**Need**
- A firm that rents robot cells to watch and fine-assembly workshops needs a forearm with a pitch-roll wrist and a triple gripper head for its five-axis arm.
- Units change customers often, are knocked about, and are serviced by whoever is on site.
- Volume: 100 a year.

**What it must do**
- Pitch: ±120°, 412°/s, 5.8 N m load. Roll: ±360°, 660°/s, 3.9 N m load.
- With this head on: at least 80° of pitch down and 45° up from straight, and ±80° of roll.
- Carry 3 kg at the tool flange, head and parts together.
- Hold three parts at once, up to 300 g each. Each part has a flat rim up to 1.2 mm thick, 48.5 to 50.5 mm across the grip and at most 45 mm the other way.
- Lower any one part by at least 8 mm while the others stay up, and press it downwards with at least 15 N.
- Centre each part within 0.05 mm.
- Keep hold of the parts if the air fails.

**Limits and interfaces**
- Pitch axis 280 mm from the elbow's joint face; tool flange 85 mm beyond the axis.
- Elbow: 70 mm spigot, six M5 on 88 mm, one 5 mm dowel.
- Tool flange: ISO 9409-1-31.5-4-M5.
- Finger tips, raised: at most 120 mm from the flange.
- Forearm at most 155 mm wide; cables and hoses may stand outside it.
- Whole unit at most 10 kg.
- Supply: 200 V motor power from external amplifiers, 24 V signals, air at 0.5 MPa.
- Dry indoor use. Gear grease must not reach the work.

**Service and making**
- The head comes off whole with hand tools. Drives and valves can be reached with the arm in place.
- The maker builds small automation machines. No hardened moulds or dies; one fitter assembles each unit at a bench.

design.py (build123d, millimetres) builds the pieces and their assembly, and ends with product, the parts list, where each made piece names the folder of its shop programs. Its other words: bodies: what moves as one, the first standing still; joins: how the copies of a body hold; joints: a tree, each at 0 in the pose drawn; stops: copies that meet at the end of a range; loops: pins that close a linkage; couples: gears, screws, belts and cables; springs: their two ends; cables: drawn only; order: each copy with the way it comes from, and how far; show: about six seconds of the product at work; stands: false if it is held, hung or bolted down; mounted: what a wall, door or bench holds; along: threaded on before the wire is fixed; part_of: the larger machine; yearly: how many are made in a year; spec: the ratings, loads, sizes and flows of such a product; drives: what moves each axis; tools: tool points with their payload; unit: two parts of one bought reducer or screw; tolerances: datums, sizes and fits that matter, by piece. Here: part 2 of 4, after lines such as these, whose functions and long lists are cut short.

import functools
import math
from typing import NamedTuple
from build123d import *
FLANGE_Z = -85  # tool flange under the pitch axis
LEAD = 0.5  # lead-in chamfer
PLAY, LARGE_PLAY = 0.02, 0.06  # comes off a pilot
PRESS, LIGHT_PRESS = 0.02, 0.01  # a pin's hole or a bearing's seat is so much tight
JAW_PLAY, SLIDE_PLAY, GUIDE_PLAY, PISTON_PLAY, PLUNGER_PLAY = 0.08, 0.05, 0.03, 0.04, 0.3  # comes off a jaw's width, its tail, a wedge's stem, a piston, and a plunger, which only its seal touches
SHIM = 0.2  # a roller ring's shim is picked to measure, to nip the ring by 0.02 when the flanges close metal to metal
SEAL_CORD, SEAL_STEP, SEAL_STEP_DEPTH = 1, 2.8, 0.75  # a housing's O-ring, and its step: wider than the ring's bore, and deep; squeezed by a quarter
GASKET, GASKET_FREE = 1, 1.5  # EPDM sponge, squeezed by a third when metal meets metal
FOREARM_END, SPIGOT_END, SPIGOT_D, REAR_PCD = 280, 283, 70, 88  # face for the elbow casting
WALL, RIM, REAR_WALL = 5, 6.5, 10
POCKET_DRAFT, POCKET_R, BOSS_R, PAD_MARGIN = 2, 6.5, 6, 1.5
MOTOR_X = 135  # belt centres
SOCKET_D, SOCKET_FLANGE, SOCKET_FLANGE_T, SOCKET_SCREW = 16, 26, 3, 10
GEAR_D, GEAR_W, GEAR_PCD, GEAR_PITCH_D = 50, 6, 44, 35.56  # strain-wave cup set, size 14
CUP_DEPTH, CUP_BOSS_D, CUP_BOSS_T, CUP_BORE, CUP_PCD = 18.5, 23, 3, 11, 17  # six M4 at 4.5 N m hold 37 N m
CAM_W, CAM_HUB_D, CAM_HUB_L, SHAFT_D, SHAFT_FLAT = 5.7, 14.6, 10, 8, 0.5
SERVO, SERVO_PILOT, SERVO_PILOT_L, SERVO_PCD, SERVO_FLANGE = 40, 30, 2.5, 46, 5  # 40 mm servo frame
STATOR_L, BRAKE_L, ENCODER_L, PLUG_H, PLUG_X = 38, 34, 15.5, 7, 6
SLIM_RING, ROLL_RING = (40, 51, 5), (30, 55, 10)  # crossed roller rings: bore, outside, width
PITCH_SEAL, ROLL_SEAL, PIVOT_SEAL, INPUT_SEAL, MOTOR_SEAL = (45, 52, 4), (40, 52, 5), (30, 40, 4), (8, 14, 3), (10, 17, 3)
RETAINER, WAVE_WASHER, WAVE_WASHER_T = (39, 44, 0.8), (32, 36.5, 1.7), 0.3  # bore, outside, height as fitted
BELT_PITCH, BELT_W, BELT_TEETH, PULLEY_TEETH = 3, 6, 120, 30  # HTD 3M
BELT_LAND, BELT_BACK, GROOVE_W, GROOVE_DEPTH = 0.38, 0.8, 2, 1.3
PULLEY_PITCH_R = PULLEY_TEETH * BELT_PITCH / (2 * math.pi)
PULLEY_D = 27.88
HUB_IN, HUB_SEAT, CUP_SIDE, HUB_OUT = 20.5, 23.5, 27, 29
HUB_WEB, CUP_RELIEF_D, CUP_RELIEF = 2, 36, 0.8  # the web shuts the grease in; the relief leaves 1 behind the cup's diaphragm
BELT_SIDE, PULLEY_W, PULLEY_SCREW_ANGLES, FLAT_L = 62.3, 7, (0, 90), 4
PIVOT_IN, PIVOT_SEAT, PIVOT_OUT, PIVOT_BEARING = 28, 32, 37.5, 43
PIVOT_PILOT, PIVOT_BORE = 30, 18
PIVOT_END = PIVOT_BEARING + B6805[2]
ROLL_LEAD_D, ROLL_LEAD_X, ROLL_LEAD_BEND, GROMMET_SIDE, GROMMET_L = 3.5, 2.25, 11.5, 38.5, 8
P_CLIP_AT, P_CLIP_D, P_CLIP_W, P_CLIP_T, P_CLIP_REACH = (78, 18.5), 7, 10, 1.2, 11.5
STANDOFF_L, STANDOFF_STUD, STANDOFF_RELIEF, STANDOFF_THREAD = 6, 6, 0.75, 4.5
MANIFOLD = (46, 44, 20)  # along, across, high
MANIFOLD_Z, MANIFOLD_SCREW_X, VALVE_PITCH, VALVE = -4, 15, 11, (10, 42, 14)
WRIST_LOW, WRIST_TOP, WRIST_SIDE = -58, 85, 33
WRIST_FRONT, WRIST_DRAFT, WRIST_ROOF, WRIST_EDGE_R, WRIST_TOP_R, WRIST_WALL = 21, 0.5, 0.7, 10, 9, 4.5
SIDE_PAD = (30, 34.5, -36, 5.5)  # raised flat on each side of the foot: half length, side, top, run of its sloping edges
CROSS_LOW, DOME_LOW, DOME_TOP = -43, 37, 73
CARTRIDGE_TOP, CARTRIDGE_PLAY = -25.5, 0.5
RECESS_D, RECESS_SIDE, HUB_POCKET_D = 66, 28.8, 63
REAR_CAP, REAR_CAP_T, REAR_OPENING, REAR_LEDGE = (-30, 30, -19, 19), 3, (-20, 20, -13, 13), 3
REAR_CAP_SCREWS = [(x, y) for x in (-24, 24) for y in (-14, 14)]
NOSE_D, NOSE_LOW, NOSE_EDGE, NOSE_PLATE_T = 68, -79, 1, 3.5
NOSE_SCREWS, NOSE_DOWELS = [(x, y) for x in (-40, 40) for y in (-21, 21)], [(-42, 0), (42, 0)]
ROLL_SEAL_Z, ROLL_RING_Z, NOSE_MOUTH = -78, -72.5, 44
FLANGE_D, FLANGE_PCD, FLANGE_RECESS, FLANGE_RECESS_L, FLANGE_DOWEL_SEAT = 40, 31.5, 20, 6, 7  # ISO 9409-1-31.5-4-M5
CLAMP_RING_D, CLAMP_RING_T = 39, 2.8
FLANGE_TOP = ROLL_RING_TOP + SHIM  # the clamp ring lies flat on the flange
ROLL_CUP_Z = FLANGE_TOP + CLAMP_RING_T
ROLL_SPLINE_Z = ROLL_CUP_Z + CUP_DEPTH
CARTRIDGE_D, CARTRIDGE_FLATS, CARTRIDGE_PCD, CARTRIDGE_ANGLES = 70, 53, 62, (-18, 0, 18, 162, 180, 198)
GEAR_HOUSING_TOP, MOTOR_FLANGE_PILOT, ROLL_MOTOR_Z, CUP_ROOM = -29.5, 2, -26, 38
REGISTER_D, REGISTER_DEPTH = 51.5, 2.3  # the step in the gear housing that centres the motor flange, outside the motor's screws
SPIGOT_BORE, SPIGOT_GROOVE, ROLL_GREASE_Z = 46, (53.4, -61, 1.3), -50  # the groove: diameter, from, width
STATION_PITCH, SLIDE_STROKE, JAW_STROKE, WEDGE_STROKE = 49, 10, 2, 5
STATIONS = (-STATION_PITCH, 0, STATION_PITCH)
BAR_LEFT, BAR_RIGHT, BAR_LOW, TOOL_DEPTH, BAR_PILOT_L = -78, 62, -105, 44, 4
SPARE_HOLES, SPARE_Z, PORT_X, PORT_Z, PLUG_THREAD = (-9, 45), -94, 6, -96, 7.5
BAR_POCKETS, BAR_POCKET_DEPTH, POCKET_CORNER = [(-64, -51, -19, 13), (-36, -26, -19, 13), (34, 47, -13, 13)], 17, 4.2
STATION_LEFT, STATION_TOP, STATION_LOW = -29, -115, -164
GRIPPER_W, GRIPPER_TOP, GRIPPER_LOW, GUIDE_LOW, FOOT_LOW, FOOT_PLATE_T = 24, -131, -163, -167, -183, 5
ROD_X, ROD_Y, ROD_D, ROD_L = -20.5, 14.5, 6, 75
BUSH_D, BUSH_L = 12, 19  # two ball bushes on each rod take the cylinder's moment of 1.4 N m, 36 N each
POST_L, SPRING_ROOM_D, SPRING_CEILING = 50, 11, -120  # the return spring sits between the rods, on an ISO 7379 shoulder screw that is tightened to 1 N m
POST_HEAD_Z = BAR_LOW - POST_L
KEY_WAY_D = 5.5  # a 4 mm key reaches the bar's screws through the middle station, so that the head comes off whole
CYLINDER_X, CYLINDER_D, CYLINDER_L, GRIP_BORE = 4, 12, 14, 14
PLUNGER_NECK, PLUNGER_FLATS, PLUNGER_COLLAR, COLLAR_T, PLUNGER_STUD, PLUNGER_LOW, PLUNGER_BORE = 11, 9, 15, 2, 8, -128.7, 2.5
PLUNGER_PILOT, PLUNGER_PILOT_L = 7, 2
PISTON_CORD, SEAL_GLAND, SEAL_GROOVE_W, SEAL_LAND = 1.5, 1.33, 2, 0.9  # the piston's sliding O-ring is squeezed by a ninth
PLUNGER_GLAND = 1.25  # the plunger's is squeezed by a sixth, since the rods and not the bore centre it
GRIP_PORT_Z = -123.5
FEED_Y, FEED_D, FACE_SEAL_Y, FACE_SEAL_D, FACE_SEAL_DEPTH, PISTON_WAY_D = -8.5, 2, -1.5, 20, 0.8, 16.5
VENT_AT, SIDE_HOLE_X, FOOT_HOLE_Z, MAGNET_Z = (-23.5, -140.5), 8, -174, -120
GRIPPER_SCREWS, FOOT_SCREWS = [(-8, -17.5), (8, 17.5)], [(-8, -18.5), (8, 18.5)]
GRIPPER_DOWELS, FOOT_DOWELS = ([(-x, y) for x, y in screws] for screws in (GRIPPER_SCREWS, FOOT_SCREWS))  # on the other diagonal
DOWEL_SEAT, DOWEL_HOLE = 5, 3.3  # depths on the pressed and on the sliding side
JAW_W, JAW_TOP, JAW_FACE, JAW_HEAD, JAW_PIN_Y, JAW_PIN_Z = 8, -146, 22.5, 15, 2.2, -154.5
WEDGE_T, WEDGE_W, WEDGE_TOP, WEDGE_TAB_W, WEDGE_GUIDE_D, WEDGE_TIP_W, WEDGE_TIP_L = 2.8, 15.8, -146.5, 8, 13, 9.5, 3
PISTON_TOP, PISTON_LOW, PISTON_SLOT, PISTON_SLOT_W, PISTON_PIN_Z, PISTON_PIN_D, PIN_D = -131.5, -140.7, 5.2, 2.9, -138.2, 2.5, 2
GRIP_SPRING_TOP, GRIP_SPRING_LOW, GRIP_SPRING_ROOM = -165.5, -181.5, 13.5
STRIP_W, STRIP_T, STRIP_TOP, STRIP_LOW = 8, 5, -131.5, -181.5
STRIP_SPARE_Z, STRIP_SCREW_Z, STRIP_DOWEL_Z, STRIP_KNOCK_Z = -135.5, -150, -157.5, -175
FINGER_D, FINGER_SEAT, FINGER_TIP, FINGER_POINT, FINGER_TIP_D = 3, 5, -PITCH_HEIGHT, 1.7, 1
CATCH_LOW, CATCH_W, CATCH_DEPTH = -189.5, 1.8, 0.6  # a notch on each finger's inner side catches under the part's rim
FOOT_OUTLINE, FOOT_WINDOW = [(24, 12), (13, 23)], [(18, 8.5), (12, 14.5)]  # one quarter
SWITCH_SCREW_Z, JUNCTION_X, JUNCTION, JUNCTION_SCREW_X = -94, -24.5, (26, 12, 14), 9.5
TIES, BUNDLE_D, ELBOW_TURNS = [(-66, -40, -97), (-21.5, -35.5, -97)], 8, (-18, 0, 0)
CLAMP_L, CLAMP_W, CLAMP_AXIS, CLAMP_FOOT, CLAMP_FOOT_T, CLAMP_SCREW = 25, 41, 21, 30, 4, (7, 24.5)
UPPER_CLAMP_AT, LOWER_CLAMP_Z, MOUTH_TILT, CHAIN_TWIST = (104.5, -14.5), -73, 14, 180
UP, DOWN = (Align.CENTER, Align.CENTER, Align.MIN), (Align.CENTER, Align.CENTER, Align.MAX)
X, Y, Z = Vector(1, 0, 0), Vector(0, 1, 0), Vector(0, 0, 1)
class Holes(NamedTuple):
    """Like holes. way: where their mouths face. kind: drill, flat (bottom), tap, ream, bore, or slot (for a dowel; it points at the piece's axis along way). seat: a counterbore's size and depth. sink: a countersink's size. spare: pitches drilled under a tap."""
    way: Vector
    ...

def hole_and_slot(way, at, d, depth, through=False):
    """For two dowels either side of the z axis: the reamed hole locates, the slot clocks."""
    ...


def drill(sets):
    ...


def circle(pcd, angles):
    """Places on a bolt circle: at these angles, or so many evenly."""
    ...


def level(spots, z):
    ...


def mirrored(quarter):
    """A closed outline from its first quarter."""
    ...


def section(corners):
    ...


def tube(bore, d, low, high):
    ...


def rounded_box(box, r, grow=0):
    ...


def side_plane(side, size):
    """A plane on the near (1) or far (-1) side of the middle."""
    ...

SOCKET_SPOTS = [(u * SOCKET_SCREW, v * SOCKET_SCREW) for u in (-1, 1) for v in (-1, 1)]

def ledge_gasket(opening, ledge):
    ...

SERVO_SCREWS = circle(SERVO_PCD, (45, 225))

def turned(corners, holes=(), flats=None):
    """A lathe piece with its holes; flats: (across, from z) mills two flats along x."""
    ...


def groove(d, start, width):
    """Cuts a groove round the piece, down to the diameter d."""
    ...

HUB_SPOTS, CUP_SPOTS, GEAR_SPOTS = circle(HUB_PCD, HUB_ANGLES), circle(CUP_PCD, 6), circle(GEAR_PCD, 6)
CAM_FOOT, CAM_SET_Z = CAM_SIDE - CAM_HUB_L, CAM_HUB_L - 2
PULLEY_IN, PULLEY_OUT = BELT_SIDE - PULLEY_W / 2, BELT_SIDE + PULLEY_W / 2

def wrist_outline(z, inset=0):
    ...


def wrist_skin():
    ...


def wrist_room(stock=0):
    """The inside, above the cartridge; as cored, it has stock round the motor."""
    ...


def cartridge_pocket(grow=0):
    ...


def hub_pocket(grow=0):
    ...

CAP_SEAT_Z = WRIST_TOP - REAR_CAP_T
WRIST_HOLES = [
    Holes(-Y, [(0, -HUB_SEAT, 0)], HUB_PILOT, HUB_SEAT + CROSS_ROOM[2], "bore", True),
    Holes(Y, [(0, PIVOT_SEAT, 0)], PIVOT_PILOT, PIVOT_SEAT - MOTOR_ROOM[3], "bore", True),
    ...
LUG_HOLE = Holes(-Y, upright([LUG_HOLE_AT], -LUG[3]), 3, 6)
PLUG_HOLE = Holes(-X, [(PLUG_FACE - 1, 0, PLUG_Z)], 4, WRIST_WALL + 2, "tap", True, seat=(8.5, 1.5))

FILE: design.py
def make_wrist_body():
    with BuildPart() as wrist:
        add(wrist_skin())
        add(wrist_room(), mode=Mode.SUBTRACT)
        extrude(Plane.XY.offset(WRIST_LOW) * cartridge_pocket(), amount=CARTRIDGE_TOP - WRIST_LOW, mode=Mode.SUBTRACT)
        for side, floor in ((1, RECESS_SIDE), (-1, PIVOT_SEAT)):
            with BuildSketch(side_plane(side, floor)):
                Circle(RECESS_D / 2)
            extrude(amount=side * WRIST_SIDE, mode=Mode.SUBTRACT)
        extrude(side_plane(1, HUB_SEAT) * hub_pocket(), amount=WRIST_SIDE, mode=Mode.SUBTRACT)
        extrude(Plane.XY.offset(CAP_SEAT_Z) * rounded_box(REAR_CAP, POCKET_R, 0.3), amount=WRIST_WALL, mode=Mode.SUBTRACT)
        extrude(Plane.XY.offset(CAP_SEAT_Z) * rounded_box(REAR_OPENING, POCKET_R, REAR_LEDGE), amount=-GASKET, mode=Mode.SUBTRACT)
        extrude(Plane.XY.offset(DOME_TOP) * rounded_box(REAR_OPENING, POCKET_R), amount=WRIST_TOP - DOME_TOP, mode=Mode.SUBTRACT)
        drill([*WRIST_HOLES, PLUG_HOLE, LUG_HOLE])
    return wrist.part


REAR_CAP_HOLES = [Holes(Z, level(REAR_CAP_SCREWS, REAR_CAP_T), 3.4, REAR_CAP_T, through=True, sink=6.8)]


def make_rear_cap():
    with BuildPart() as cap:
        extrude(rounded_box(REAR_CAP, POCKET_R), amount=REAR_CAP_T)
        drill(REAR_CAP_HOLES)
    return cap.part


def make_cap_gasket():
    return ledge_gasket(REAR_OPENING, REAR_LEDGE)


def nose_outline():
    half, face, _, run = SIDE_PAD
    with BuildSketch() as s:
        add(wrist_outline(WRIST_LOW, LEAD))
        Polygon(*mirrored([(half + run - LEAD, face - run), (half - LEAD, face)]), align=None)
    return s.sketch


CARTRIDGE_SPOTS = circle(CARTRIDGE_PCD, CARTRIDGE_ANGLES)
NOSE_PLATE_LOW = WRIST_LOW - NOSE_PLATE_T
NOSE_HOLES = [
    Holes(Z, [(0, 0, WRIST_LOW)], ROLL_RING[1], WRIST_LOW - ROLL_RING_Z, "bore", sink=ROLL_RING[1] + 2 * LEAD),
    Holes(Z, [(0, 0, ROLL_RING_Z)], ROLL_SEAL[1], ROLL_RING_Z - ROLL_SEAL_Z, "bore", sink=ROLL_SEAL[1] + 0.6),
    Holes(Z, [(0, 0, ROLL_SEAL_Z)], NOSE_MOUTH, ROLL_SEAL_Z - NOSE_LOW, "bore", True),
    Holes(Z, level(CARTRIDGE_SPOTS, WRIST_LOW), 3, 9, "tap"),
    Holes(Z, level(NOSE_SCREWS, WRIST_LOW), 3.4, NOSE_PLATE_T, through=True),
    Holes(Z, level(NOSE_DOWELS, WRIST_LOW), 3 - PRESS, NOSE_PLATE_T, "ream", True),
]


def make_roll_nose():
    with BuildPart() as nose:
        revolve(section([(0, NOSE_LOW), (NOSE_D, NOSE_LOW, NOSE_EDGE), (NOSE_D, NOSE_PLATE_LOW), (0, NOSE_PLATE_LOW)]), Axis.Z)
        extrude(Plane.XY.offset(NOSE_PLATE_LOW) * nose_outline(), amount=NOSE_PLATE_T)
        drill(NOSE_HOLES)
    return nose.part


FLANGE_SPOTS, FLANGE_DOWEL = circle(FLANGE_PCD, (45, 135, 225, 315)), [(-FLANGE_PCD / 2, 0)]
FLANGE_SECTION = [(0, FLANGE_Z + FLANGE_RECESS_L), (FLANGE_RECESS, FLANGE_Z + FLANGE_RECESS_L), (FLANGE_RECESS, FLANGE_Z, LEAD), (FLANGE_D, FLANGE_Z, LEAD), (FLANGE_D, ROLL_RING_Z, 0.3),
                  (ROLL_RING[0], ROLL_RING_Z), (ROLL_RING[0], FLANGE_TOP, LEAD), (CUP_BORE, FLANGE_TOP, 0.3), (CUP_BORE, FLANGE_TOP - 3), (0, FLANGE_TOP - 3)]
FLANGE_HOLES = [
    Holes(-Z, level(FLANGE_SPOTS, FLANGE_Z), 5, 8.5, "tap"),
    Holes(-Z, level(FLANGE_DOWEL, FLANGE_Z), 5, FLANGE_DOWEL_SEAT, "ream"),
    Holes(Z, level(CUP_SPOTS, FLANGE_TOP), 4, 9, "tap"),
]


def make_tool_flange():
    return turned(FLANGE_SECTION, FLANGE_HOLES)


CLAMP_RING_SECTION = [(CUP_BORE, FLANGE_TOP, 0.3), (CLAMP_RING_D, FLANGE_TOP, 0.3), (CLAMP_RING_D, ROLL_CUP_Z - CUP_RELIEF, 0.3), (CUP_BOSS_D, ROLL_CUP_Z - CUP_RELIEF), (CUP_BOSS_D, ROLL_CUP_Z), (CUP_BORE, ROLL_CUP_Z, 0.3)]
CLAMP_RING_HOLES = [Holes(Z, level(CUP_SPOTS, ROLL_CUP_Z), 4.5, CLAMP_RING_T, through=True)]


def make_clamp_ring():
    return turned(CLAMP_RING_SECTION, CLAMP_RING_HOLES)


REGISTER_FLOOR = GEAR_HOUSING_TOP - REGISTER_DEPTH
GEAR_HOUSING_SECTION = [(CUP_ROOM, WRIST_LOW), (SPIGOT_BORE, WRIST_LOW), (SPIGOT_BORE, FLANGE_TOP, 0.3), (ROLL_RING[1] - PLAY, FLANGE_TOP, LEAD), (ROLL_RING[1] - PLAY, WRIST_LOW), (CARTRIDGE_D, WRIST_LOW, 0.3),
                        (CARTRIDGE_D, GEAR_HOUSING_TOP, LEAD), (REGISTER_D, GEAR_HOUSING_TOP, 0.3), (REGISTER_D, REGISTER_FLOOR), (GEAR_D, REGISTER_FLOOR, 0.3), (GEAR_D, ROLL_SPLINE_Z), (CUP_ROOM, ROLL_SPLINE_Z, 0.3)]
GEAR_HOUSING_HOLES = [
    Holes(Z, level(CARTRIDGE_SPOTS, GEAR_HOUSING_TOP), 3.7, GEAR_HOUSING_TOP - WRIST_LOW, through=True),
    Holes(Z, level(GEAR_SPOTS, ROLL_SPLINE_Z), 3, 7.5, "tap"),
]
ROLL_GREASE = Holes(-Y, [(0, -CARTRIDGE_FLATS / 2, ROLL_GREASE_Z)], 3, (CARTRIDGE_FLATS - CUP_ROOM) / 2 + LEAD, "tap", True, seat=(6.5, 2))


def make_gear_housing():
    with BuildPart() as housing:
        add(turned(GEAR_HOUSING_SECTION, [*GEAR_HOUSING_HOLES, ROLL_GREASE], (CARTRIDGE_FLATS, WRIST_LOW)))
        groove(*SPIGOT_GROOVE)
    return housing.part


MOTOR_FLANGE_LOW, MOTOR_STEP = GEAR_HOUSING_TOP - MOTOR_FLANGE_PILOT, ROLL_MOTOR_Z - SEAL_STEP_DEPTH
MOTOR_FLANGE_SECTION = [(SERVO_PILOT, MOTOR_FLANGE_LOW, 0.3), (REGISTER_D - PLAY, MOTOR_FLANGE_LOW, 0.3), (REGISTER_D - PLAY, GEAR_HOUSING_TOP), (CARTRIDGE_D, GEAR_HOUSING_TOP, 0.3), (CARTRIDGE_D, ROLL_MOTOR_Z, LEAD),
                        (SERVO_PILOT + SEAL_STEP, ROLL_MOTOR_Z), (SERVO_PILOT + SEAL_STEP, MOTOR_STEP), (SERVO_PILOT, MOTOR_STEP)]
MOTOR_FLANGE_HOLES = [
    Holes(Z, level(CARTRIDGE_SPOTS, ROLL_MOTOR_Z), 3.4, ROLL_MOTOR_Z - GEAR_HOUSING_TOP, through=True),
    Holes(Z, level(SERVO_SCREWS, ROLL_MOTOR_Z), 4, ROLL_MOTOR_Z - MOTOR_FLANGE_LOW, "tap", True),
]


def make_motor_flange():
    return turned(MOTOR_FLANGE_SECTION, MOTOR_FLANGE_HOLES, (CARTRIDGE_FLATS, GEAR_HOUSING_TOP))


# ================================================================ Tool
FRONT = -TOOL_DEPTH / 2
RODS = [(ROD_X, -ROD_Y), (ROD_X, ROD_Y)]
BAR_RODS = [(s + x, y) for s in STATIONS for x, y in RODS]
BAR_PLUNGERS, BAR_POSTS = ([(s + x, 0) for s in STATIONS] for x in (CYLINDER_X, ROD_X))
BAR_PORTS = [(s + PORT_X, FRONT, PORT_Z) for s in STATIONS]
BAR_T = FLANGE_Z - BAR_LOW
BAR_HOLES = [
    Holes(-Z, level(FLANGE_SPOTS, BAR_LOW), 5.5, BAR_T, through=True, seat=(9.5, 5.2)),
    Holes(-Z, level(BAR_RODS, BAR_LOW), ROD_D - PRESS, BAR_T, "ream", True, sink=ROD_D + 0.6),
    Holes(-Z, level(BAR_POSTS, BAR_LOW), 5, 10.8, "tap", sink=5, spare=2),
    Holes(Z, level(BAR_PLUNGERS[::2], FLANGE_Z), 5, PLUG_THREAD, "tap"),
    Holes(Z, level(BAR_PLUNGERS[1:2], FLANGE_Z + BAR_PILOT_L), 5, PLUG_THREAD + BAR_PILOT_L, "tap"),
    Holes(-Z, level(BAR_PLUNGERS, BAR_LOW), 5, PLUG_THREAD + PLUNGER_PILOT_L, "tap", seat=(PLUNGER_PILOT, PLUNGER_PILOT_L + 0.3)),
    Holes(-Z, level(BAR_PLUNGERS, BAR_LOW), 4.2, BAR_T - PLUG_THREAD),
    Holes(Z, level(FLANGE_DOWEL, FLANGE_Z), 5 + PLAY, 6, "slot"),
    Holes(-Y, BAR_PORTS, 5, 4.5, "tap"),
    Holes(-Y, BAR_PORTS, 2.5, 1 - FRONT),
    Holes(-Y, [(x, FRONT, SPARE_Z) for x in SPARE_HOLES], 4.2, 5, sink=8),
    Holes(Y, [(x, -FRONT, SWITCH_SCREW_Z) for x in (*STATIONS, JUNCTION_X - JUNCTION_SCREW_X, JUNCTION_X + JUNCTION_SCREW_X)], 3, 6, "tap", spare=2),
    Holes(-X, [(BAR_LEFT, way * CLAMP_SCREW[0], LOWER_CLAMP_Z - CLAMP_SCREW[1]) for way in (-1, 1)], 4, 7, "tap"),
]


def pockets(boxes):
    with BuildSketch() as s:
        for box in boxes:
            add(rounded_box(box, POCKET_CORNER))
    return s.sketch


def make_tool_bar():
    with BuildPart() as bar:
        with Locations(((BAR_LEFT + BAR_RIGHT) / 2, 0, BAR_LOW)):
            Box(BAR_RIGHT - BAR_LEFT, TOOL_DEPTH, BAR_T, align=UP)
        revolve(section([(0, FLANGE_Z), (FLANGE_RECESS - PLAY, FLANGE_Z), (FLANGE_RECESS - PLAY, FLANGE_Z + BAR_PILOT_L, LEAD), (0, FLANGE_Z + BAR_PILOT_L)]), Axis.Z)
        extrude(Plane.XY.offset(BAR_LOW) * pockets(BAR_POCKETS), amount=BAR_POCKET_DEPTH, mode=Mode.SUBTRACT)
        drill(BAR_HOLES)
    return bar.part


PLUNGER_D, COLLAR_TOP, PILOT_TOP = CYLINDER_D - PLUNGER_PLAY, STATION_TOP + COLLAR_T, BAR_LOW + PLUNGER_PILOT_L
PLUNGER_SECTION = [(PLUNGER_BORE, PLUNGER_LOW), (PLUNGER_D, PLUNGER_LOW, 0.3), (PLUNGER_D, STATION_TOP), (PLUNGER_COLLAR, STATION_TOP, 0.3), (PLUNGER_COLLAR, COLLAR_TOP, 0.3), (PLUNGER_NECK, COLLAR_TOP),
                   (PLUNGER_NECK, BAR_LOW, 0.3), (PLUNGER_PILOT - PLAY, BAR_LOW), (PLUNGER_PILOT - PLAY, PILOT_TOP, 0.3), (5, PILOT_TOP), (5, BAR_LOW + PLUNGER_STUD, 0.6), (PLUNGER_BORE, BAR_LOW + PLUNGER_STUD)]
PLUNGER_GROOVE, PLUNGER_RELIEF = (CYLINDER_D - 2 * PLUNGER_GLAND, PLUNGER_LOW + SEAL_LAND, SEAL_GROOVE_W), (3.9, PILOT_TOP, 1.6)


def make_plunger():
    with BuildPart() as plunger:
        add(turned(PLUNGER_SECTION, flats=(PLUNGER_FLATS, COLLAR_TOP)))
        groove(*PLUNGER_GROOVE)
        groove(*PLUNGER_RELIEF)
    return plunger.part


def key_ways(way, mouth, depth):
    return Holes(way, level(FLANGE_SPOTS, mouth), KEY_WAY_D, depth, through=True)


STATION_HOLES = [
    Holes(Z, level(RODS, STATION_TOP), BUSH_D + SLIDE_PLAY, 2 * BUSH_L, "bore", sink=BUSH_D + 0.6),  # the bushes are bonded while on their rods, and so take the rods' spacing
    Holes(-Z, level(RODS, STATION_LOW), ROD_D + 0.5, STATION_TOP - 2 * BUSH_L - STATION_LOW, through=True),
    Holes(-Z, [(ROD_X, 0, STATION_LOW)], SPRING_ROOM_D, SPRING_CEILING - STATION_LOW, "flat"),
    Holes(Z, [(ROD_X, 0, STATION_TOP)], ROD_D + 0.5, STATION_TOP - SPRING_CEILING, through=True),
    Holes(Z, [(CYLINDER_X, 0, STATION_TOP)], CYLINDER_D, CYLINDER_L, "bore", sink=CYLINDER_D + 1),
    Holes(Z, level(GRIPPER_SCREWS, STATION_TOP), 3.4, STATION_TOP - GRIPPER_TOP, through=True, seat=(6, 3.2)),
    Holes(-Z, [(0, FEED_Y, GRIPPER_TOP)], FEED_D + 0.5, GRIP_PORT_Z - GRIPPER_TOP + 1),
    *hole_and_slot(-Z, level(GRIPPER_DOWELS[::-1], GRIPPER_TOP), 3, DOWEL_HOLE),  # the slot lies away from the upright
    Holes(-Y, [(0, FRONT, GRIP_PORT_Z)], 3, 4, "tap"),
    Holes(-Y, [(0, FRONT, GRIP_PORT_Z)], FEED_D, FEED_Y - FRONT),
    Holes(-Y, [(SIDE_HOLE_X, FRONT, GRIP_PORT_Z)], 4, 5, "tap"),
    Holes(-Y, [(VENT_AT[0], FRONT, VENT_AT[1])], 4.5, 6),
    Holes(Y, [(0, -FRONT, MAGNET_Z)], 4.05, 2, "flat"),
]
STATION_OUTLINE = [(STATION_LEFT, STATION_TOP), (STATION_LEFT, STATION_LOW), (-GRIPPER_W / 2, STATION_LOW), (-GRIPPER_W / 2, GRIPPER_TOP), (GRIPPER_W / 2, GRIPPER_TOP), (GRIPPER_W / 2, STATION_TOP)]


def make_station_body():
    with BuildPart() as body:
        with BuildSketch(Plane.XZ):
            Polygon(*STATION_OUTLINE, align=None)
        extrude(amount=TOOL_DEPTH / 2, both=True)
        drill([*STATION_HOLES, key_ways(-Z, STATION_LOW, STATION_TOP - STATION_LOW)])
    return body.part


GRIPPER_LEFT = -GRIPPER_W / 2 + 0.2  # clear of the station's upright
GRIPPER_HOLES = [
    Holes(Z, [(0, FACE_SEAL_Y, GRIPPER_TOP)], FACE_SEAL_D, FACE_SEAL_DEPTH, "flat"),
    Holes(-Z, [(0, 0, GRIPPER_LOW)], PISTON_WAY_D, JAW_TOP - GRIPPER_LOW, "flat"),  # the piston goes in from below
    Holes(-Z, [(0, 0, JAW_TOP)], GRIP_BORE, GRIPPER_TOP - JAW_TOP, "bore", True, sink=GRIP_BORE + 1),
    Holes(Z, level(GRIPPER_SCREWS, GRIPPER_TOP), 3, 8.5, "tap"),
    Holes(-Z, level(FOOT_SCREWS, GRIPPER_LOW), 3, 9.5, "tap"),
    key_ways(-Z, GRIPPER_LOW, GRIPPER_TOP - GRIPPER_LOW),
    Holes(Z, level(GRIPPER_DOWELS, GRIPPER_TOP), 3 - PRESS, DOWEL_SEAT, "ream"),
    Holes(-Z, level(FOOT_DOWELS, GRIPPER_LOW), 3 - PRESS, DOWEL_SEAT, "ream"),
]


def block(low, high, holes):
    with BuildPart() as piece:
        with Locations(((GRIPPER_LEFT + GRIPPER_W / 2) / 2, 0, low)):
            Box(GRIPPER_W / 2 - GRIPPER_LEFT, TOOL_DEPTH, high - low, align=UP)
        drill(holes)
    return piece.part


def make_gripper_body():
    with BuildPart() as body:
        add(block(GRIPPER_LOW, GRIPPER_TOP, GRIPPER_HOLES))
        with Locations((0, 0, GRIPPER_LOW)):  # the jaws' guide
            Box(JAW_W, TOOL_DEPTH, JAW_TOP - GRIPPER_LOW, align=UP, mode=Mode.SUBTRACT)
    return body.part


GUIDE_HOLES = [
    Holes(Z, [(0, 0, GRIPPER_LOW)], WEDGE_GUIDE_D, GRIPPER_LOW - GUIDE_LOW, "ream", True, sink=WEDGE_GUIDE_D + 0.6),
    *hole_and_slot(Z, level(FOOT_DOWELS, GRIPPER_LOW), 3, GRIPPER_LOW - GUIDE_LOW, True),
    Holes(Z, level(FOOT_SCREWS, GRIPPER_LOW), 3.4, GRIPPER_LOW - GUIDE_LOW, through=True),
]


def make_guide_plate():
    return block(GUIDE_LOW, GRIPPER_LOW, [*GUIDE_HOLES, key_ways(Z, GRIPPER_LOW, GRIPPER_LOW - GUIDE_LOW)])


FOOT_HOLES = [
    Holes(Z, [(0, 0, GUIDE_LOW)], GRIP_SPRING_ROOM, GUIDE_LOW - GRIP_SPRING_LOW, "flat"),
    Holes(Z, level(FOOT_SCREWS, GUIDE_LOW), 3.4, GUIDE_LOW - FOOT_LOW, through=True),
    key_ways(Z, GUIDE_LOW, GUIDE_LOW - FOOT_LOW),
    *hole_and_slot(Z, level(FOOT_DOWELS, GUIDE_LOW), 3, DOWEL_HOLE),
    *hole_and_slot(-Z, level(FOOT_DOWELS, FOOT_LOW), 3, DOWEL_HOLE),
    Holes(-Y, [(0, FRONT, FOOT_HOLE_Z)], 9.5, 3, "flat"),
    Holes(-Y, [(SIDE_HOLE_X, FRONT, FOOT_HOLE_Z)], 3, 6, "tap"),
]


def make_foot_block():
    return block(FOOT_LOW, GUIDE_LOW, FOOT_HOLES)


FOOT_PLATE_LOW = FOOT_LOW - FOOT_PLATE_T
FOOT_PLATE_HOLES = [Holes(-Z, level(FOOT_SCREWS, FOOT_PLATE_LOW), 3.4, FOOT_PLATE_T, through=True, seat=(6, 3.2)), Holes(-Z, level(FOOT_DOWELS, FOOT_PLATE_LOW), 3 - PRESS, FOOT_PLATE_T, "ream", True)]


def foot_outline():
    with BuildSketch() as s:
        Polygon(*mirrored(FOOT_WINDOW), align=None)
        fillet(s.vertices(), 3.5)
    with BuildSketch() as plate:
        Polygon(*mirrored(FOOT_OUTLINE), align=None)
        add(s.sketch, mode=Mode.SUBTRACT)
    return plate.sketch


def make_foot_plate():
    with BuildPart() as plate:
        extrude(Plane.XY.offset(FOOT_PLATE_LOW) * foot_outline(), amount=FOOT_PLATE_T)
        drill(FOOT_PLATE_HOLES)
    return plate.part


PISTON_D, PISTON_GROOVE = GRIP_BORE - PISTON_PLAY, (GRIP_BORE - 2 * SEAL_GLAND, PISTON_TOP - SEAL_LAND - SEAL_GROOVE_W, SEAL_GROOVE_W)
PISTON_SECTION = [(0, PISTON_LOW), (PISTON_D, PISTON_LOW, 0.3), (PISTON_D, PISTON_TOP, 0.3), (0, PISTON_TOP)]
PISTON_HOLES = [Holes(X, [(GRIP_BORE / 2, 0, PISTON_PIN_Z)], PISTON_PIN_D - PRESS, GRIP_BORE, "ream", True)]


def make_piston():
    with BuildPart() as piston:
        add(turned(PISTON_SECTION, PISTON_HOLES))
        groove(*PISTON_GROOVE)
        with Locations((0, 0, PISTON_LOW)):
            Box(PISTON_SLOT_W, GRIP_BORE, PISTON_SLOT, align=UP, mode=Mode.SUBTRACT)
    return piston.part


# The wedge is guided at both ends, by the piston and by its stem's round edges in the guide plate: the jaws centre within 0.02
WEDGE_LOW, WEDGE_STEM_D = GRIPPER_LOW + WEDGE_STROKE, WEDGE_GUIDE_D - GUIDE_PLAY
WEDGE_HOLES = [Holes(X, [(WEDGE_T / 2, 0, PISTON_PIN_Z)], PISTON_PIN_D, WEDGE_T, "ream", True)]


def wedge_outline(stem=WEDGE_GUIDE_D):
    half = [(WEDGE_TIP_W, GRIP_SPRING_TOP - WEDGE_TIP_L), (WEDGE_TIP_W, GRIP_SPRING_TOP), (stem, GRIP_SPRING_TOP), (stem, WEDGE_LOW), (WEDGE_W, WEDGE_LOW), (WEDGE_W, WEDGE_TOP), (WEDGE_TAB_W, WEDGE_TOP),
            (WEDGE_TAB_W, PISTON_LOW + PISTON_SLOT - 0.1)]
    with BuildSketch() as s:
        Polygon(*[(w / 2, z) for w, z in half], *[(-w / 2, z) for w, z in half[::-1]], align=None)
        for way in (-1, 1):  # each slot moves one jaw
            with Locations((way * (JAW_PIN_Y + JAW_STROKE / 2), JAW_PIN_Z + WEDGE_STROKE / 2)):
                SlotCenterToCenter(math.hypot(JAW_STROKE, WEDGE_STROKE) + 0.6, PIN_D + 2 * SLIDE_PLAY, rotation=math.degrees(math.atan2(WEDGE_STROKE, way * JAW_STROKE)), mode=Mode.SUBTRACT)
    return s.sketch


def make_wedge():
    with BuildPart() as wedge:
        extrude(Plane.YZ * wedge_outline(), amount=WEDGE_T / 2, both=True)
        groove(WEDGE_STEM_D, GRIP_SPRING_TOP, WEDGE_LOW - GRIP_SPRING_TOP)
        drill(WEDGE_HOLES)
    return wedge.part


JAW_HALF, JAW_TAIL, JAW_ROOT_R = (JAW_W - JAW_PLAY) / 2, (WEDGE_T + SLIDE_PLAY) / 2, 3
JAW_HOLES = [
    Holes(-Y, [(0, -JAW_FACE, STRIP_SCREW_Z)], 3, JAW_FACE - JAW_HEAD + JAW_ROOT_R, "tap", True),
    Holes(-Y, [(0, -JAW_FACE, STRIP_DOWEL_Z)], PIN_D - PRESS, 4.5, "ream"),
    Holes(-X, [(JAW_TAIL, -JAW_PIN_Y, JAW_PIN_Z)], PIN_D - PRESS, JAW_HALF - JAW_TAIL, "ream", True),
]


def jaw_outline():
    with BuildSketch() as s:
        Polygon((-JAW_HALF, -JAW_FACE), (JAW_HALF, -JAW_FACE), (JAW_HALF, JAW_HEAD), (JAW_TAIL, JAW_HEAD), (JAW_TAIL, -JAW_HEAD), (-JAW_HALF, -JAW_HEAD), align=None)
        fillet(s.vertices().sort_by_distance((JAW_TAIL, -JAW_HEAD, 0))[0], JAW_ROOT_R)
    return s.sketch


def make_jaw():
    with BuildPart() as jaw:  # the two jaws' tails lie either side of the wedge
        extrude(Plane.XY.offset(GRIPPER_LOW) * jaw_outline(), amount=JAW_TOP - GRIPPER_LOW - 2 * SLIDE_PLAY)
        drill(JAW_HOLES)
    return jaw.part


STRIP_FACE, FINGER_Y = -JAW_FACE - STRIP_T, -JAW_FACE - STRIP_T / 2
STRIP_HOLES = [
    Holes(-Y, [(0, STRIP_FACE, STRIP_SCREW_Z)], 3.4, STRIP_T, through=True, seat=(6, 3.1)),
    Holes(-Y, [(0, STRIP_FACE, STRIP_DOWEL_Z)], PIN_D, STRIP_T, "ream", True),
    Holes(-Y, [(0, STRIP_FACE, z) for z in (STRIP_SPARE_Z, STRIP_KNOCK_Z)], 2.5, STRIP_T, through=True),
    Holes(-Z, [(0, FINGER_Y, STRIP_LOW)], FINGER_D, STRIP_KNOCK_Z - STRIP_LOW, "ream"),
]


def make_finger_strip():
    with BuildPart() as strip:
        with Locations((0, FINGER_Y, STRIP_LOW)):
            Box(STRIP_W, STRIP_T, STRIP_TOP - STRIP_LOW, align=UP)
        drill(STRIP_HOLES)
    return strip.part


def finger_section(d):
    return [(0, FINGER_TIP), (FINGER_TIP_D, FINGER_TIP), (d, FINGER_TIP + FINGER_POINT), (d, STRIP_LOW + FINGER_SEAT, 0.3), (0, STRIP_LOW + FINGER_SEAT)]


FINGER_PRESS_D, CATCH_FLOOR = FINGER_D + PRESS, FINGER_D / 2 - CATCH_DEPTH


def make_finger():
    with BuildPart() as finger:
        revolve(section(finger_section(FINGER_PRESS_D)), Axis.Z)
        with Locations((0, CATCH_FLOOR + FINGER_D / 2, CATCH_LOW)):
            Box(FINGER_D, FINGER_D, CATCH_W, align=UP, mode=Mode.SUBTRACT)
    return finger.part


# Slide: the spring gives 23 N up and 31 N down, seal and bushes drag 10 N. Of the air's 56 N and the station's 3 N, 18 N are left at the bottom; on the way up, with a part of 3 N, 7 N at the top
SLIDE_SPRING = dict(wire=1, outer=10.4, active_coils=16, free_length=65, fitted_length=SPRING_CEILING - POST_HEAD_Z)
# Gripper: the spring gives 32 N closed, about 20 N at each finger, and 47 N open; with 6 N for the seal, 24 N of the air's 77 N are spare. It is shot-peened, to bear 610 to 890 MPa for millions of strokes
GRIP_SPRING = dict(wire=1.2, outer=12.5, active_coils=5, free_length=27, fitted_length=GRIP_SPRING_TOP - GRIP_SPRING_LOW)


def coil(s):
    return turned(tube(s["outer"] - 2 * s["wire"], s["outer"], 0, s["fitted_length"]))


def make_slide_spring():
    return coil(SLIDE_SPRING)


def make_grip_spring():
    return coil(GRIP_SPRING)


# ================================================================ Bought units
def make_circular_spline():
    return turned([(GEAR_PITCH_D + 0.1, 0), (GEAR_D, 0, LEAD), (GEAR_D, GEAR_W, LEAD), (GEAR_PITCH_D + 0.1, GEAR_W)], [Holes(Z, level(GEAR_SPOTS, GEAR_W), 3.5, GEAR_W)])


def make_flexspline():
    d, low = GEAR_PITCH_D - 0.25, -CUP_DEPTH
    return turned([(CUP_BORE, low), (CUP_BOSS_D, low), (CUP_BOSS_D, low + 0.2), (d - 0.4, low + 0.2, 1.5), (d - 0.4, -0.4), (d, 0), (d, GEAR_W - 0.2), (d - 1.3, GEAR_W - 0.2), (d - 1.3, low + 0.65, 1.3),
                   (CUP_BOSS_D, low + 0.65), (CUP_BOSS_D, low + CUP_BOSS_T), (CUP_BORE, low + CUP_BOSS_T)], [Holes(Z, level(CUP_SPOTS, low + CUP_BOSS_T), 4.5, CUP_BOSS_T)])


def make_wave_generator():
    d, race = 0.95 * GEAR_PITCH_D, 0.82 * GEAR_PITCH_D
    with BuildPart() as cam:
        add(turned([(SHAFT_D, 0), (d, 0), (d, CAM_W), (race + 2, CAM_W), (race + 2, CAM_W - 1), (race - 2, CAM_W - 1), (race - 2, CAM_W), (CAM_HUB_D, CAM_W), (CAM_HUB_D, CAM_HUB_L), (SHAFT_D, CAM_HUB_L)],
                   [Holes(X, [(CAM_HUB_D / 2, 0, CAM_SET_Z)], 3, CAM_HUB_D / 2)]))
    return cam.part


def roller_rings(size):
    bore, d, w = size
    pitch, h = (bore + d) / 2, 0.26 * w
    outer = [(pitch + 0.5, 0), (d, 0, 0.3), (d, w, 0.3), (pitch + 0.5, w), (pitch + 0.5, w / 2 + h), (pitch + 0.1 + 2 * h, w / 2), (pitch + 0.5, w / 2 - h)]
    inner = [(bore, 0, 0.3), (pitch - 0.5, 0), (pitch - 0.5, w / 2 - h), (pitch + 0.3, w / 2 - h), (pitch - 0.1 + 2 * h, w / 2), (pitch + 0.3, w / 2 + h), (pitch - 0.5, w / 2 + h), (pitch - 0.5, w), (bore, w, 0.3)]
    return turned(outer), turned(inner)


def ball_rings(size):
    bore, d, w = size
    split = bore + 0.32 * (d - bore)
    return turned([(split + 0.1, 0), (d, 0, 0.3), (d, w, 0.3), (split + 0.1, w)]), turned([(bore, 0, 0.2), (split, 0), (split, w), (bore, w, 0.2)])


def make_lip_seal(size):
    bore, d, w = size
    h = d - bore
    return turned([(bore + 0.3 * h, 0), (d, 0, 0.3), (d, w, 0.2), (d - 0.25 * h, w), (d - 0.25 * h, 0.3 * w), (bore + 0.45 * h, 0.3 * w), (bore + 0.45 * h, 0.95 * w), (bore + 0.25 * h, 0.95 * w), (bore, 0.7 * w)])


def make_o_ring(bore, cord):
    with BuildPart() as ring:
        Torus((bore + cord) / 2, cord / 2)
    return ring.part


def make_shim(bore, d):
    return turned(tube(bore, d, 0, SHIM))


def make_retaining_ring():
    bore, d, t = RETAINER
    with BuildPart() as ring:
        revolve(section(tube(bore, d, 0, t)), Axis.Z, revolution_arc=352)
    return ring.part

def make_wave_washer():
    bore, d, high = WAVE_WASHER
    wave, angles = (high - WAVE_WASHER_T) / 2, range(0, 360, 10)
    rims = [Edge.make_spline([(x, y, wave + wave * math.cos(math.radians(3 * a))) for a, (x, y) in zip(angles, circle(size, angles))], periodic=True) for size in (bore, d)]
    with BuildPart() as washer:
        extrude(Face.make_surface_from_curves(*rims), amount=WAVE_WASHER_T, dir=Z)
    return washer.part


def servo_section(low, high, bore):
    """A length of the servo's square frame, with its corners cut away for the screws."""
    with BuildPart() as part:
        with BuildSketch(Plane.XY.offset(low)):
            Polygon(*mirrored([(SERVO / 2, 11.5), (13.2, 12.6), (12.6, 13.2), (11.5, SERVO / 2)]), align=None)
            Circle(bore / 2, mode=Mode.SUBTRACT)
        extrude(amount=high - low)
    return part.part


def make_servo_stator(seal=None):
    with BuildPart() as case:
        extrude(rounded_box((-SERVO / 2, SERVO / 2) * 2, 4), amount=-SERVO_FLANGE)
        revolve(section([(0, 0), (SERVO_PILOT, 0), (SERVO_PILOT, SERVO_PILOT_L, 0.3), (0, SERVO_PILOT_L)]), Axis.Z)
        add(servo_section(-STATOR_L, -SERVO_FLANGE, SHAFT_D))
        Hole(SHAFT_D / 2 + 1.05)
        revolve(section(tube(0, 19, 6 - STATOR_L, -8)), Axis.Z, mode=Mode.SUBTRACT)
        drill([Holes(Z, level(SERVO_SCREWS, 0), 4.3, SERVO_FLANGE)])
        if seal:
            drill([Holes(Z, [(0, 0, SERVO_PILOT_L)], seal[1], seal[2])])
    return case.part


def make_servo_brake():
    return servo_section(-STATOR_L - BRAKE_L, -STATOR_L, SHAFT_D + 2.1)


def make_servo_encoder():
    with BuildPart() as cap:
        add(servo_section(-ENCODER_L, 0, SHAFT_D + 2.1))
        Cylinder(SHAFT_D, ENCODER_L, align=DOWN)
        Cylinder(SHAFT_D / 2 + 1.05, ENCODER_L / 2, align=DOWN, mode=Mode.SUBTRACT)
        with Locations((-PLUG_X, -2, -ENCODER_L), (PLUG_X, -2, -ENCODER_L)):  # keyed plugs for power and encoder
            Box(10, 20, PLUG_H, align=DOWN)
    return cap.part


def make_servo_rotor(shaft, behind, shoulder, end_thread=False):
    with BuildPart() as rotor:
        revolve(section([(0, -behind), (SHAFT_D + 2, -behind), (SHAFT_D + 2, 6.3 - STATOR_L), (18.4, 6.3 - STATOR_L), (18.4, -8.3), (SHAFT_D + 2, -8.3), (SHAFT_D + 2, shoulder), (SHAFT_D, shoulder), (SHAFT_D, shaft, 0.3), (0, shaft)]), Axis.Z)
        with Locations((SHAFT_D - SHAFT_FLAT, 0, shoulder)):
            Box(SHAFT_D, SHAFT_D, shaft, align=UP, mode=Mode.SUBTRACT)
        drill([Holes(Z, [(0, 0, shaft)], 3, 8)] * end_thread)
    return rotor.part


def pulley_grooves():
    with BuildSketch() as s:
        with PolarLocations(PULLEY_D / 2 - GROOVE_DEPTH + GROOVE_W, PULLEY_TEETH):
            SlotOverall(2 * GROOVE_W, GROOVE_W)
    return s.sketch


PULLEY_SCREW_HOLES = [Holes(Vector(x, y).normalized(), [(x, y, BELT_SIDE)], 3, (PULLEY_D - SHAFT_D) / 2 + SHAFT_FLAT, "tap", True) for x, y in circle(PULLEY_D, PULLEY_SCREW_ANGLES)]


def make_gear_pulley():
    with BuildPart() as pulley:
        revolve(section([(SHAFT_D, PULLEY_IN, 0.3), (PULLEY_D, PULLEY_IN), (PULLEY_D, PULLEY_OUT), (SHAFT_D, PULLEY_OUT, 0.3)]), Axis.Z)
        extrude(Plane.XY.offset(PULLEY_IN) * pulley_grooves(), amount=PULLEY_W, mode=Mode.SUBTRACT)
        drill(PULLEY_SCREW_HOLES)
    return pulley.part


MOTOR_PULLEY_HUB = PULLEY_IN - 8
MOTOR_PULLEY_SET = MOTOR_PULLEY_HUB + 3.5


def make_motor_pulley():
    with BuildPart() as pulley:
        revolve(section([(SHAFT_D, MOTOR_PULLEY_HUB), (20, MOTOR_PULLEY_HUB), (20, PULLEY_IN - 1), (32, PULLEY_IN - 1), (32, PULLEY_IN), (PULLEY_D, PULLEY_IN), (PULLEY_D, PULLEY_OUT), (32, PULLEY_OUT), (32, PULLEY_OUT + 1), (SHAFT_D, PULLEY_OUT + 1)]), Axis.Z)
        extrude(Plane.XY.offset(PULLEY_IN) * pulley_grooves(), amount=PULLEY_W, mode=Mode.SUBTRACT)
        drill([Holes(X, [(10, 0, MOTOR_PULLEY_SET)], 4, 10)])
    return pulley.part


def belt_point(s, h):
    """So far along the belt from the gear pulley's top, and h outside the pitch line."""
    r, half = PULLEY_PITCH_R, BELT_TEETH * BELT_PITCH / 2
    way, s = (1, s % (2 * half)) if s % (2 * half) < half else (-1, s % (2 * half) - half)
    a = max(s - MOTOR_X, 0) / r
    return MOTOR_X / 2 + way * (min(s, MOTOR_X) - MOTOR_X / 2 + (r + h) * math.sin(a)), way * (r + h) * math.cos(a)


def make_belt():
    tooth = [(-0.9, 0), (-0.75, 0.6), (-0.35, 1.1), (0.35, 1.1), (0.75, 0.6), (0.9, 0)]
    with BuildPart() as belt:
        with BuildSketch(Plane.XY.offset(BELT_SIDE)):
            with Locations((MOTOR_X / 2, 0)):
                SlotCenterToCenter(MOTOR_X, 2 * (PULLEY_PITCH_R + BELT_BACK))
            Polygon(*[belt_point((k + 0.5) * BELT_PITCH + u, -BELT_LAND - depth) for k in range(BELT_TEETH) for u, depth in tooth][::-1], align=None, mode=Mode.SUBTRACT)
        extrude(amount=BELT_W / 2, both=True)
    return belt.part


def hexagon(across, low, high, bore=0):
    with BuildPart() as nut:
        with BuildSketch(Plane.XY.offset(low)):
            RegularPolygon(across / 2, 6, major_radius=False)
            if bore:
                Circle(bore / 2, mode=Mode.SUBTRACT)
        extrude(amount=high - low)
    return nut.part


def socketed(corners, key, top, depth):
    with BuildPart() as screw:
        revolve(section(corners), Axis.Z)
        add(hexagon(key, top - depth, top), mode=Mode.SUBTRACT)
    return screw.part


KEYS = {3: 2.5, 4: 3, 5: 4}


@functools.cache
def make_cap_screw(d, length):
    head = {3: 5.5, 4: 7, 5: 8.5}[d]
    return socketed([(0, -length), (d, -length, 0.12 * d), (d, 0), (head, 0), (head, d, 0.1 * d), (0, d)], KEYS[d], d, 0.55 * d)


def make_sunk_screw(length):
    return socketed([(0, -length), (3, -length, 0.3), (3, -1.86), (6.72, 0), (0, 0)], 2, 0, 1.3)


def make_button_screw(d, length):
    high = 0.55 * d
    return socketed([(0, -length), (d, -length, 0.12 * d), (d, 0), (1.9 * d, 0), (1.9 * d, 0.1 * d), (1.6 * d, 0.38 * d), (1.05 * d, high), (0, high)], KEYS[d] - 0.5, high, d / 3)


def make_set_screw(d, length):
    return socketed([(0, -length), (d, -length, 0.12 * d), (d, 0, 0.08 * d), (0, 0)], d / 2, 0, 0.45 * length)


def make_hexagon_bolt(length):
    with BuildPart() as bolt:
        add(hexagon(7, 0, 2.8))
        Cylinder(2, length, align=DOWN)
    return bolt.part


def make_dowel(d, length):
    return turned([(0, 0), (d, 0, 0.1 * d), (d, length, 0.1 * d), (0, length)])


POST_THREAD, POST_NECK, POST_NECK_L, POST_HEAD, POST_HEAD_L = 9.5, 3.86, 2.4, 10, 4.5


def make_spring_post():
    end, neck = -POST_L - POST_THREAD, -POST_L - POST_NECK_L
    return socketed([(0, end), (5, end, LEAD), (5, neck), (POST_NECK, neck), (POST_NECK, -POST_L), (ROD_D - PLAY, -POST_L, 0.1), (ROD_D - PLAY, 0), (POST_HEAD, 0), (POST_HEAD, POST_HEAD_L, 0.4), (0, POST_HEAD_L)], 3, POST_HEAD_L, 2.4)


def make_guide_bush():
    return turned([(ROD_D + GUIDE_PLAY, 0, 0.3), (BUSH_D, 0, 0.3), (BUSH_D, BUSH_L, 0.3), (ROD_D + GUIDE_PLAY, BUSH_L, 0.3)])


def make_standoff():
    with BuildPart() as post:
        revolve(section([(0, -STANDOFF_STUD), (3, -STANDOFF_STUD, 0.3), (3, -STANDOFF_RELIEF), (2.35, -STANDOFF_RELIEF), (2.35, 0), (6.49, 0, 0.44), (6.49, STANDOFF_L, 0.44), (0, STANDOFF_L)]), Axis.Z)
        with BuildSketch(Plane.XY.offset(-STANDOFF_STUD)):
            RegularPolygon(5.5 / 2, 6, major_radius=False, rotation=30)
        extrude(amount=STANDOFF_STUD + STANDOFF_L, mode=Mode.INTERSECT)
        drill([Holes(Z, [(0, 0, STANDOFF_L)], 3, STANDOFF_THREAD)])
    return post.part


def make_cable_bush():
    d, tip = PIVOT_BORE - 0.1, PIVOT_IN - 2
    with BuildPart() as bush:
        add(turned([(d - 2, tip, 0.3), (d - 0.6, tip), (PIVOT_BORE + 1.3, PIVOT_IN - 0.1), (d, PIVOT_IN - 0.1), (d, PIVOT_END), (d + 3, PIVOT_END), (d + 3, PIVOT_END + 1), (d - 2, PIVOT_END + 1, 0.8)]))
        with Locations((0, 0, tip)):  # four barbed tongues
            with PolarLocations(d / 2, 4, start_angle=45):
                Box(5, 2, 12, align=UP, mode=Mode.SUBTRACT)
    return bush.part


def make_lead_grommet():
    d, top = PIVOT_BORE - 2, GROMMET_SIDE + GROMMET_L
    return turned([(0, GROMMET_SIDE), (d, GROMMET_SIDE, 1), (d, top), (0, top)], [Holes(Z, [(way * ROLL_LEAD_X, 0, top) for way in (-1, 1)], ROLL_LEAD_D, GROMMET_L)])


P_CLIP_AXIS, P_CLIP_LEGS = P_CLIP_D / 2 + P_CLIP_T, 2 * P_CLIP_T


def make_p_clip():
    """The screw is at the origin; the leads run along x."""
    with BuildPart() as clip:
        with BuildSketch(Plane.YZ):
            Polygon((-P_CLIP_W / 2, 0), (P_CLIP_REACH, 0), (P_CLIP_REACH, P_CLIP_LEGS), (-P_CLIP_W / 2, P_CLIP_LEGS), align=None)
            with Locations((P_CLIP_REACH, P_CLIP_AXIS)):
                Circle(P_CLIP_AXIS)
                Circle(P_CLIP_D / 2, mode=Mode.SUBTRACT)
        extrude(amount=P_CLIP_W / 2, both=True)
        fillet(clip.edges().filter_by(Axis.Z).group_by(Axis.Y)[0], 4)
        drill([Holes(Z, [(0, 0, P_CLIP_LEGS)], 4.4, P_CLIP_LEGS)])
    return clip.part


TERMINAL_T, TERMINAL_BARREL, TERMINAL_NECK, TERMINAL_L, LOCK_WASHER_T = 0.75, 3.3, 6.2, 17, 0.9


def make_ring_terminal():
    with BuildPart() as terminal:
        with BuildSketch():
            Circle(4)
            Rectangle(TERMINAL_NECK + 0.6, 2.8, align=(Align.MIN, Align.CENTER))
            Circle(2.15, mode=Mode.SUBTRACT)
        extrude(amount=TERMINAL_T)
        with Locations(Plane((0, 0, TERMINAL_BARREL / 2), z_dir=X).location):  # barrel and sleeve
            add(turned([(1.8, TERMINAL_NECK), (TERMINAL_BARREL, TERMINAL_NECK), (TERMINAL_BARREL, 7), (4.3, 7), (4.3, TERMINAL_L), (TERMINAL_BARREL, TERMINAL_L), (TERMINAL_BARREL, 11), (1.8, 11)]))
    return terminal.part


def make_lock_washer():
    d, width = 7.6, 1.5
    with BuildPart() as washer:
        revolve(section(tube(d - 2 * width, d, 0, LOCK_WASHER_T)), Axis.Z)
        with Locations(Location((d / 2, 0, LOCK_WASHER_T / 2), (30, 0, 0))):  # the slanting split
            Box(d / 2, 0.28, 4 * LOCK_WASHER_T, mode=Mode.SUBTRACT)
    return washer.part


OUTLETS = [(k, j) for k in (-1, 0, 1) for j in (-1, 1)]  # station, and slide or gripper
SUPPLY_PORTS = (-8, 8)


def make_manifold():
    along, across, high = MANIFOLD
    with BuildPart() as base:
        Box(along, across, high)
        with Locations(*[(k * VALVE_PITCH, j * VALVE_PITCH / 2 - 10, high / 2) for k, j in OUTLETS]):
            Cylinder(4, 3, align=UP)
        with Locations(*[Plane((along / 2, y, 0), z_dir=X).location for y in SUPPLY_PORTS]):
            Cylinder(5.5, 3, align=UP)
        drill([Holes(Y, [(way * MANIFOLD_SCREW_X, across / 2, 0) for way in (-1, 1)], 3, 8)])
    return base.part


def make_valve():
    with BuildPart() as valve:
        Box(*VALVE, align=DOWN)
        with GridLocations(0, VALVE[1] - 20, 1, 2):  # between the spool's body and its two coils
            with Locations((0, 0, -VALVE[2])):
                Box(VALVE[0], 0.6, 1, align=UP, mode=Mode.SUBTRACT)
    return valve.part


def make_hand_socket():
    with BuildPart() as socket:
        add(hexagon(20, 0, 3))
        revolve(section([(0, -13), (12, -13), (12, -9), (16, -9, LEAD), (16, 3), (14, 3), (14, 12, LEAD), (10, 12), (10, 5), (0, 5)]), Axis.Z)
    return socket.part


def make_hand_plug():
    d, knurl, nut, flats = 17, (8, 12), (13, 18), 16
    with BuildPart() as plug:
        add(turned([(0, 5), (9.9, 5), (9.9, 12), (14, 12), (14, 5), (16, 5, 0.3), (16, knurl[0]), (d, knurl[0]), (d, knurl[1]), (15.5, knurl[1]), (15.5, nut[0]), (d, nut[0]), (d, nut[1], 0.3), (0, nut[1])], flats=(flats, nut[0])))
        with BuildSketch(Plane.XY.offset(knurl[0])):
            with PolarLocations(d / 2, 30):
                Rectangle(0.6, 0.6, rotation=45)
        extrude(amount=knurl[1] - knurl[0], mode=Mode.SUBTRACT)
    return plug.part


BOOT_LOW, BOOT_STEP, BOOT_BEND, BOOT_R = 18, 37, 30, 48


def make_plug_boot():
    with BuildPart() as boot:
        revolve(section([(0, BOOT_LOW), (14.5, BOOT_LOW), (14.5, BOOT_STEP, 2), (0, BOOT_STEP)]), Axis.Z)
        with BuildSketch(Plane.XY.offset(BOOT_STEP)):
            Circle(3.8)
        revolve(axis=Axis((BOOT_R, 0, BOOT_STEP), Y), revolution_arc=BOOT_BEND)
    return boot.part


def make_outlet_stud():
    with BuildPart() as stud:
        add(hexagon(20, 0, 11))
        revolve(section([(0, -10), (18, -10, LEAD), (18, 0), (0, 0)]), Axis.Z)
    return stud.part


OUTLET_FACE, OUTLET_Z = -11, 16.5


def make_outlet_elbow():
    with BuildPart() as elbow:
        extrude(Plane.XY.offset(11) * rounded_box((OUTLET_FACE, 10, -10, 10), 4), amount=11)
        fillet(elbow.edges().group_by(Axis.Z)[-1], 3.5)
        with Locations((2, 0, 0)):  # the cap of its swivel
            add(turned([(0, OUTLET_Z), (13, OUTLET_Z), (13, 23, 1), (0, 23)]))
    return elbow.part


def make_bleed_valve():
    with BuildPart() as valve:
        add(hexagon(9, 0, 5))
        revolve(section([(0, -8), (8, -8, LEAD), (8, 0), (0, 0)]), Axis.Z)
    return valve.part


def make_bleed_cap():
    return turned([(0, 5), (10, 5, LEAD), (10, 12, 1.5), (0, 12)])


SOCKET_L, HOSE_SEAT = SPIGOT_END - FOREARM_END + REAR_WALL + 1, 7


def make_rear_socket():
    with BuildPart() as socket:
        extrude(rounded_box((-SOCKET_FLANGE / 2, SOCKET_FLANGE / 2) * 2, 3), amount=SOCKET_FLANGE_T)
        Cylinder(SOCKET_D / 2 - 0.1, SOCKET_L, align=DOWN)
        drill([Holes(Z, [(0, 0, SOCKET_FLANGE_T)], 12, 12), Holes(Z, level(SOCKET_SPOTS, SOCKET_FLANGE_T), 3.2, SOCKET_FLANGE_T)])
    return socket.part


def make_hose_union():
    with BuildPart() as union:
        add(hexagon(14, 0, 3))
        Cylinder(6, SOCKET_L, align=DOWN)
        drill([Holes(Z, [(0, 0, 3)], 5, SOCKET_L + 3, seat=(6.1, HOSE_SEAT)), Holes(-Z, [(0, 0, -SOCKET_L)], 6.1, HOSE_SEAT)])
    return union.part


def air_elbow(thread, hexagon_size, body, height, drop, back, reach, hose, needle=0):
    """Stud and swivelling body of a push-in elbow; its tube goes in from -x."""
    with BuildPart() as stud:
        add(hexagon(hexagon_size, 0, 3))
        Cylinder(thread / 2, 3.5, align=DOWN)
        Cylinder(thread / 2, 5.5, align=UP)
        Hole(0.3 * thread)
    with BuildPart() as swivel:
        revolve(section([(0, 3), (body, 3), (body, height + body / 2, 1), (0, height + body / 2)]), Axis.Z)
        with Locations(Plane((back, -drop, height), z_dir=-X).location):
            add(turned([(0, 0), (body - 0.4, 0, 1), (body - 0.4, back + reach - 2), (hose + 2, back + reach - 2), (hose + 2, back + reach - 1), (body - 0.4, back + reach - 1), (body - 0.4, back + reach), (0, back + reach)]))
        drill([Holes(-X, [(-reach, -drop, height)], hose + 0.1, 9), Holes(-Z, [(0, 0, 3)], thread, 2.5)])
        if needle:  # the throttle's slotted screw, and the ribs on its socket
            top = height + body / 2
            revolve(section(tube(needle, needle + 1, top - 1, top)), Axis.Z, mode=Mode.SUBTRACT)
            with Locations((0, 0, top)):
                Box(needle + 0.5, 0.8, 1, align=DOWN, mode=Mode.SUBTRACT)
            with Locations(*[Plane((3 + 2 * k - reach, -drop, height), z_dir=X).location for k in range(4)]):
                add(turned(tube(body - 1.4, body, 0, 0.8)), mode=Mode.SUBTRACT)
    return stud.part, swivel.part


THROTTLE = dict(thread=5, hexagon_size=8, body=8.5, height=10.5, drop=5, back=9, reach=17, hose=4, needle=4)
GRIP_ELBOW = dict(thread=3, hexagon_size=5.5, body=7.5, height=7.5, drop=0, back=1, reach=13, hose=3)
SWITCH = (8, 5, 35)


def make_switch():
    with BuildPart() as switch:
        with Locations((0, SWITCH[1] / 2 - FRONT, SWITCH_SCREW_Z + 5)):
            Box(*SWITCH, align=DOWN)
        with Locations((0, -FRONT, BAR_LOW)):  # clear of the moving station
            Box(SWITCH[0], 1, SWITCH[2], align=DOWN, mode=Mode.SUBTRACT)
        drill([Holes(Y, [(0, SWITCH[1] - FRONT, SWITCH_SCREW_Z)], 3.2, SWITCH[1])])
    return switch.part


def make_junction_box():
    with BuildPart() as box:
        with Locations((0, JUNCTION[1] / 2 - FRONT, SWITCH_SCREW_Z - 2)):
            Box(*JUNCTION)
        fillet(box.edges().filter_by(Axis.Y), 2)
        drill([Holes(Y, [(way * JUNCTION_SCREW_X, JUNCTION[1] - FRONT, SWITCH_SCREW_Z) for way in (-1, 1)], 3.2, JUNCTION[1], seat=(6, JUNCTION[1] - SWITCH[1] + 0.4))])
    return box.part


def make_cable_tie():
    with BuildPart() as tie:
        with BuildSketch(Plane.YZ):
            Circle(BUNDLE_D / 2 + 1)
            Circle(BUNDLE_D / 2, mode=Mode.SUBTRACT)
        extrude(amount=1.25, both=True)
        with Locations((0, 0, BUNDLE_D / 2)):
            Box(4.7, 5, 3.6, align=UP)
    return tie.part
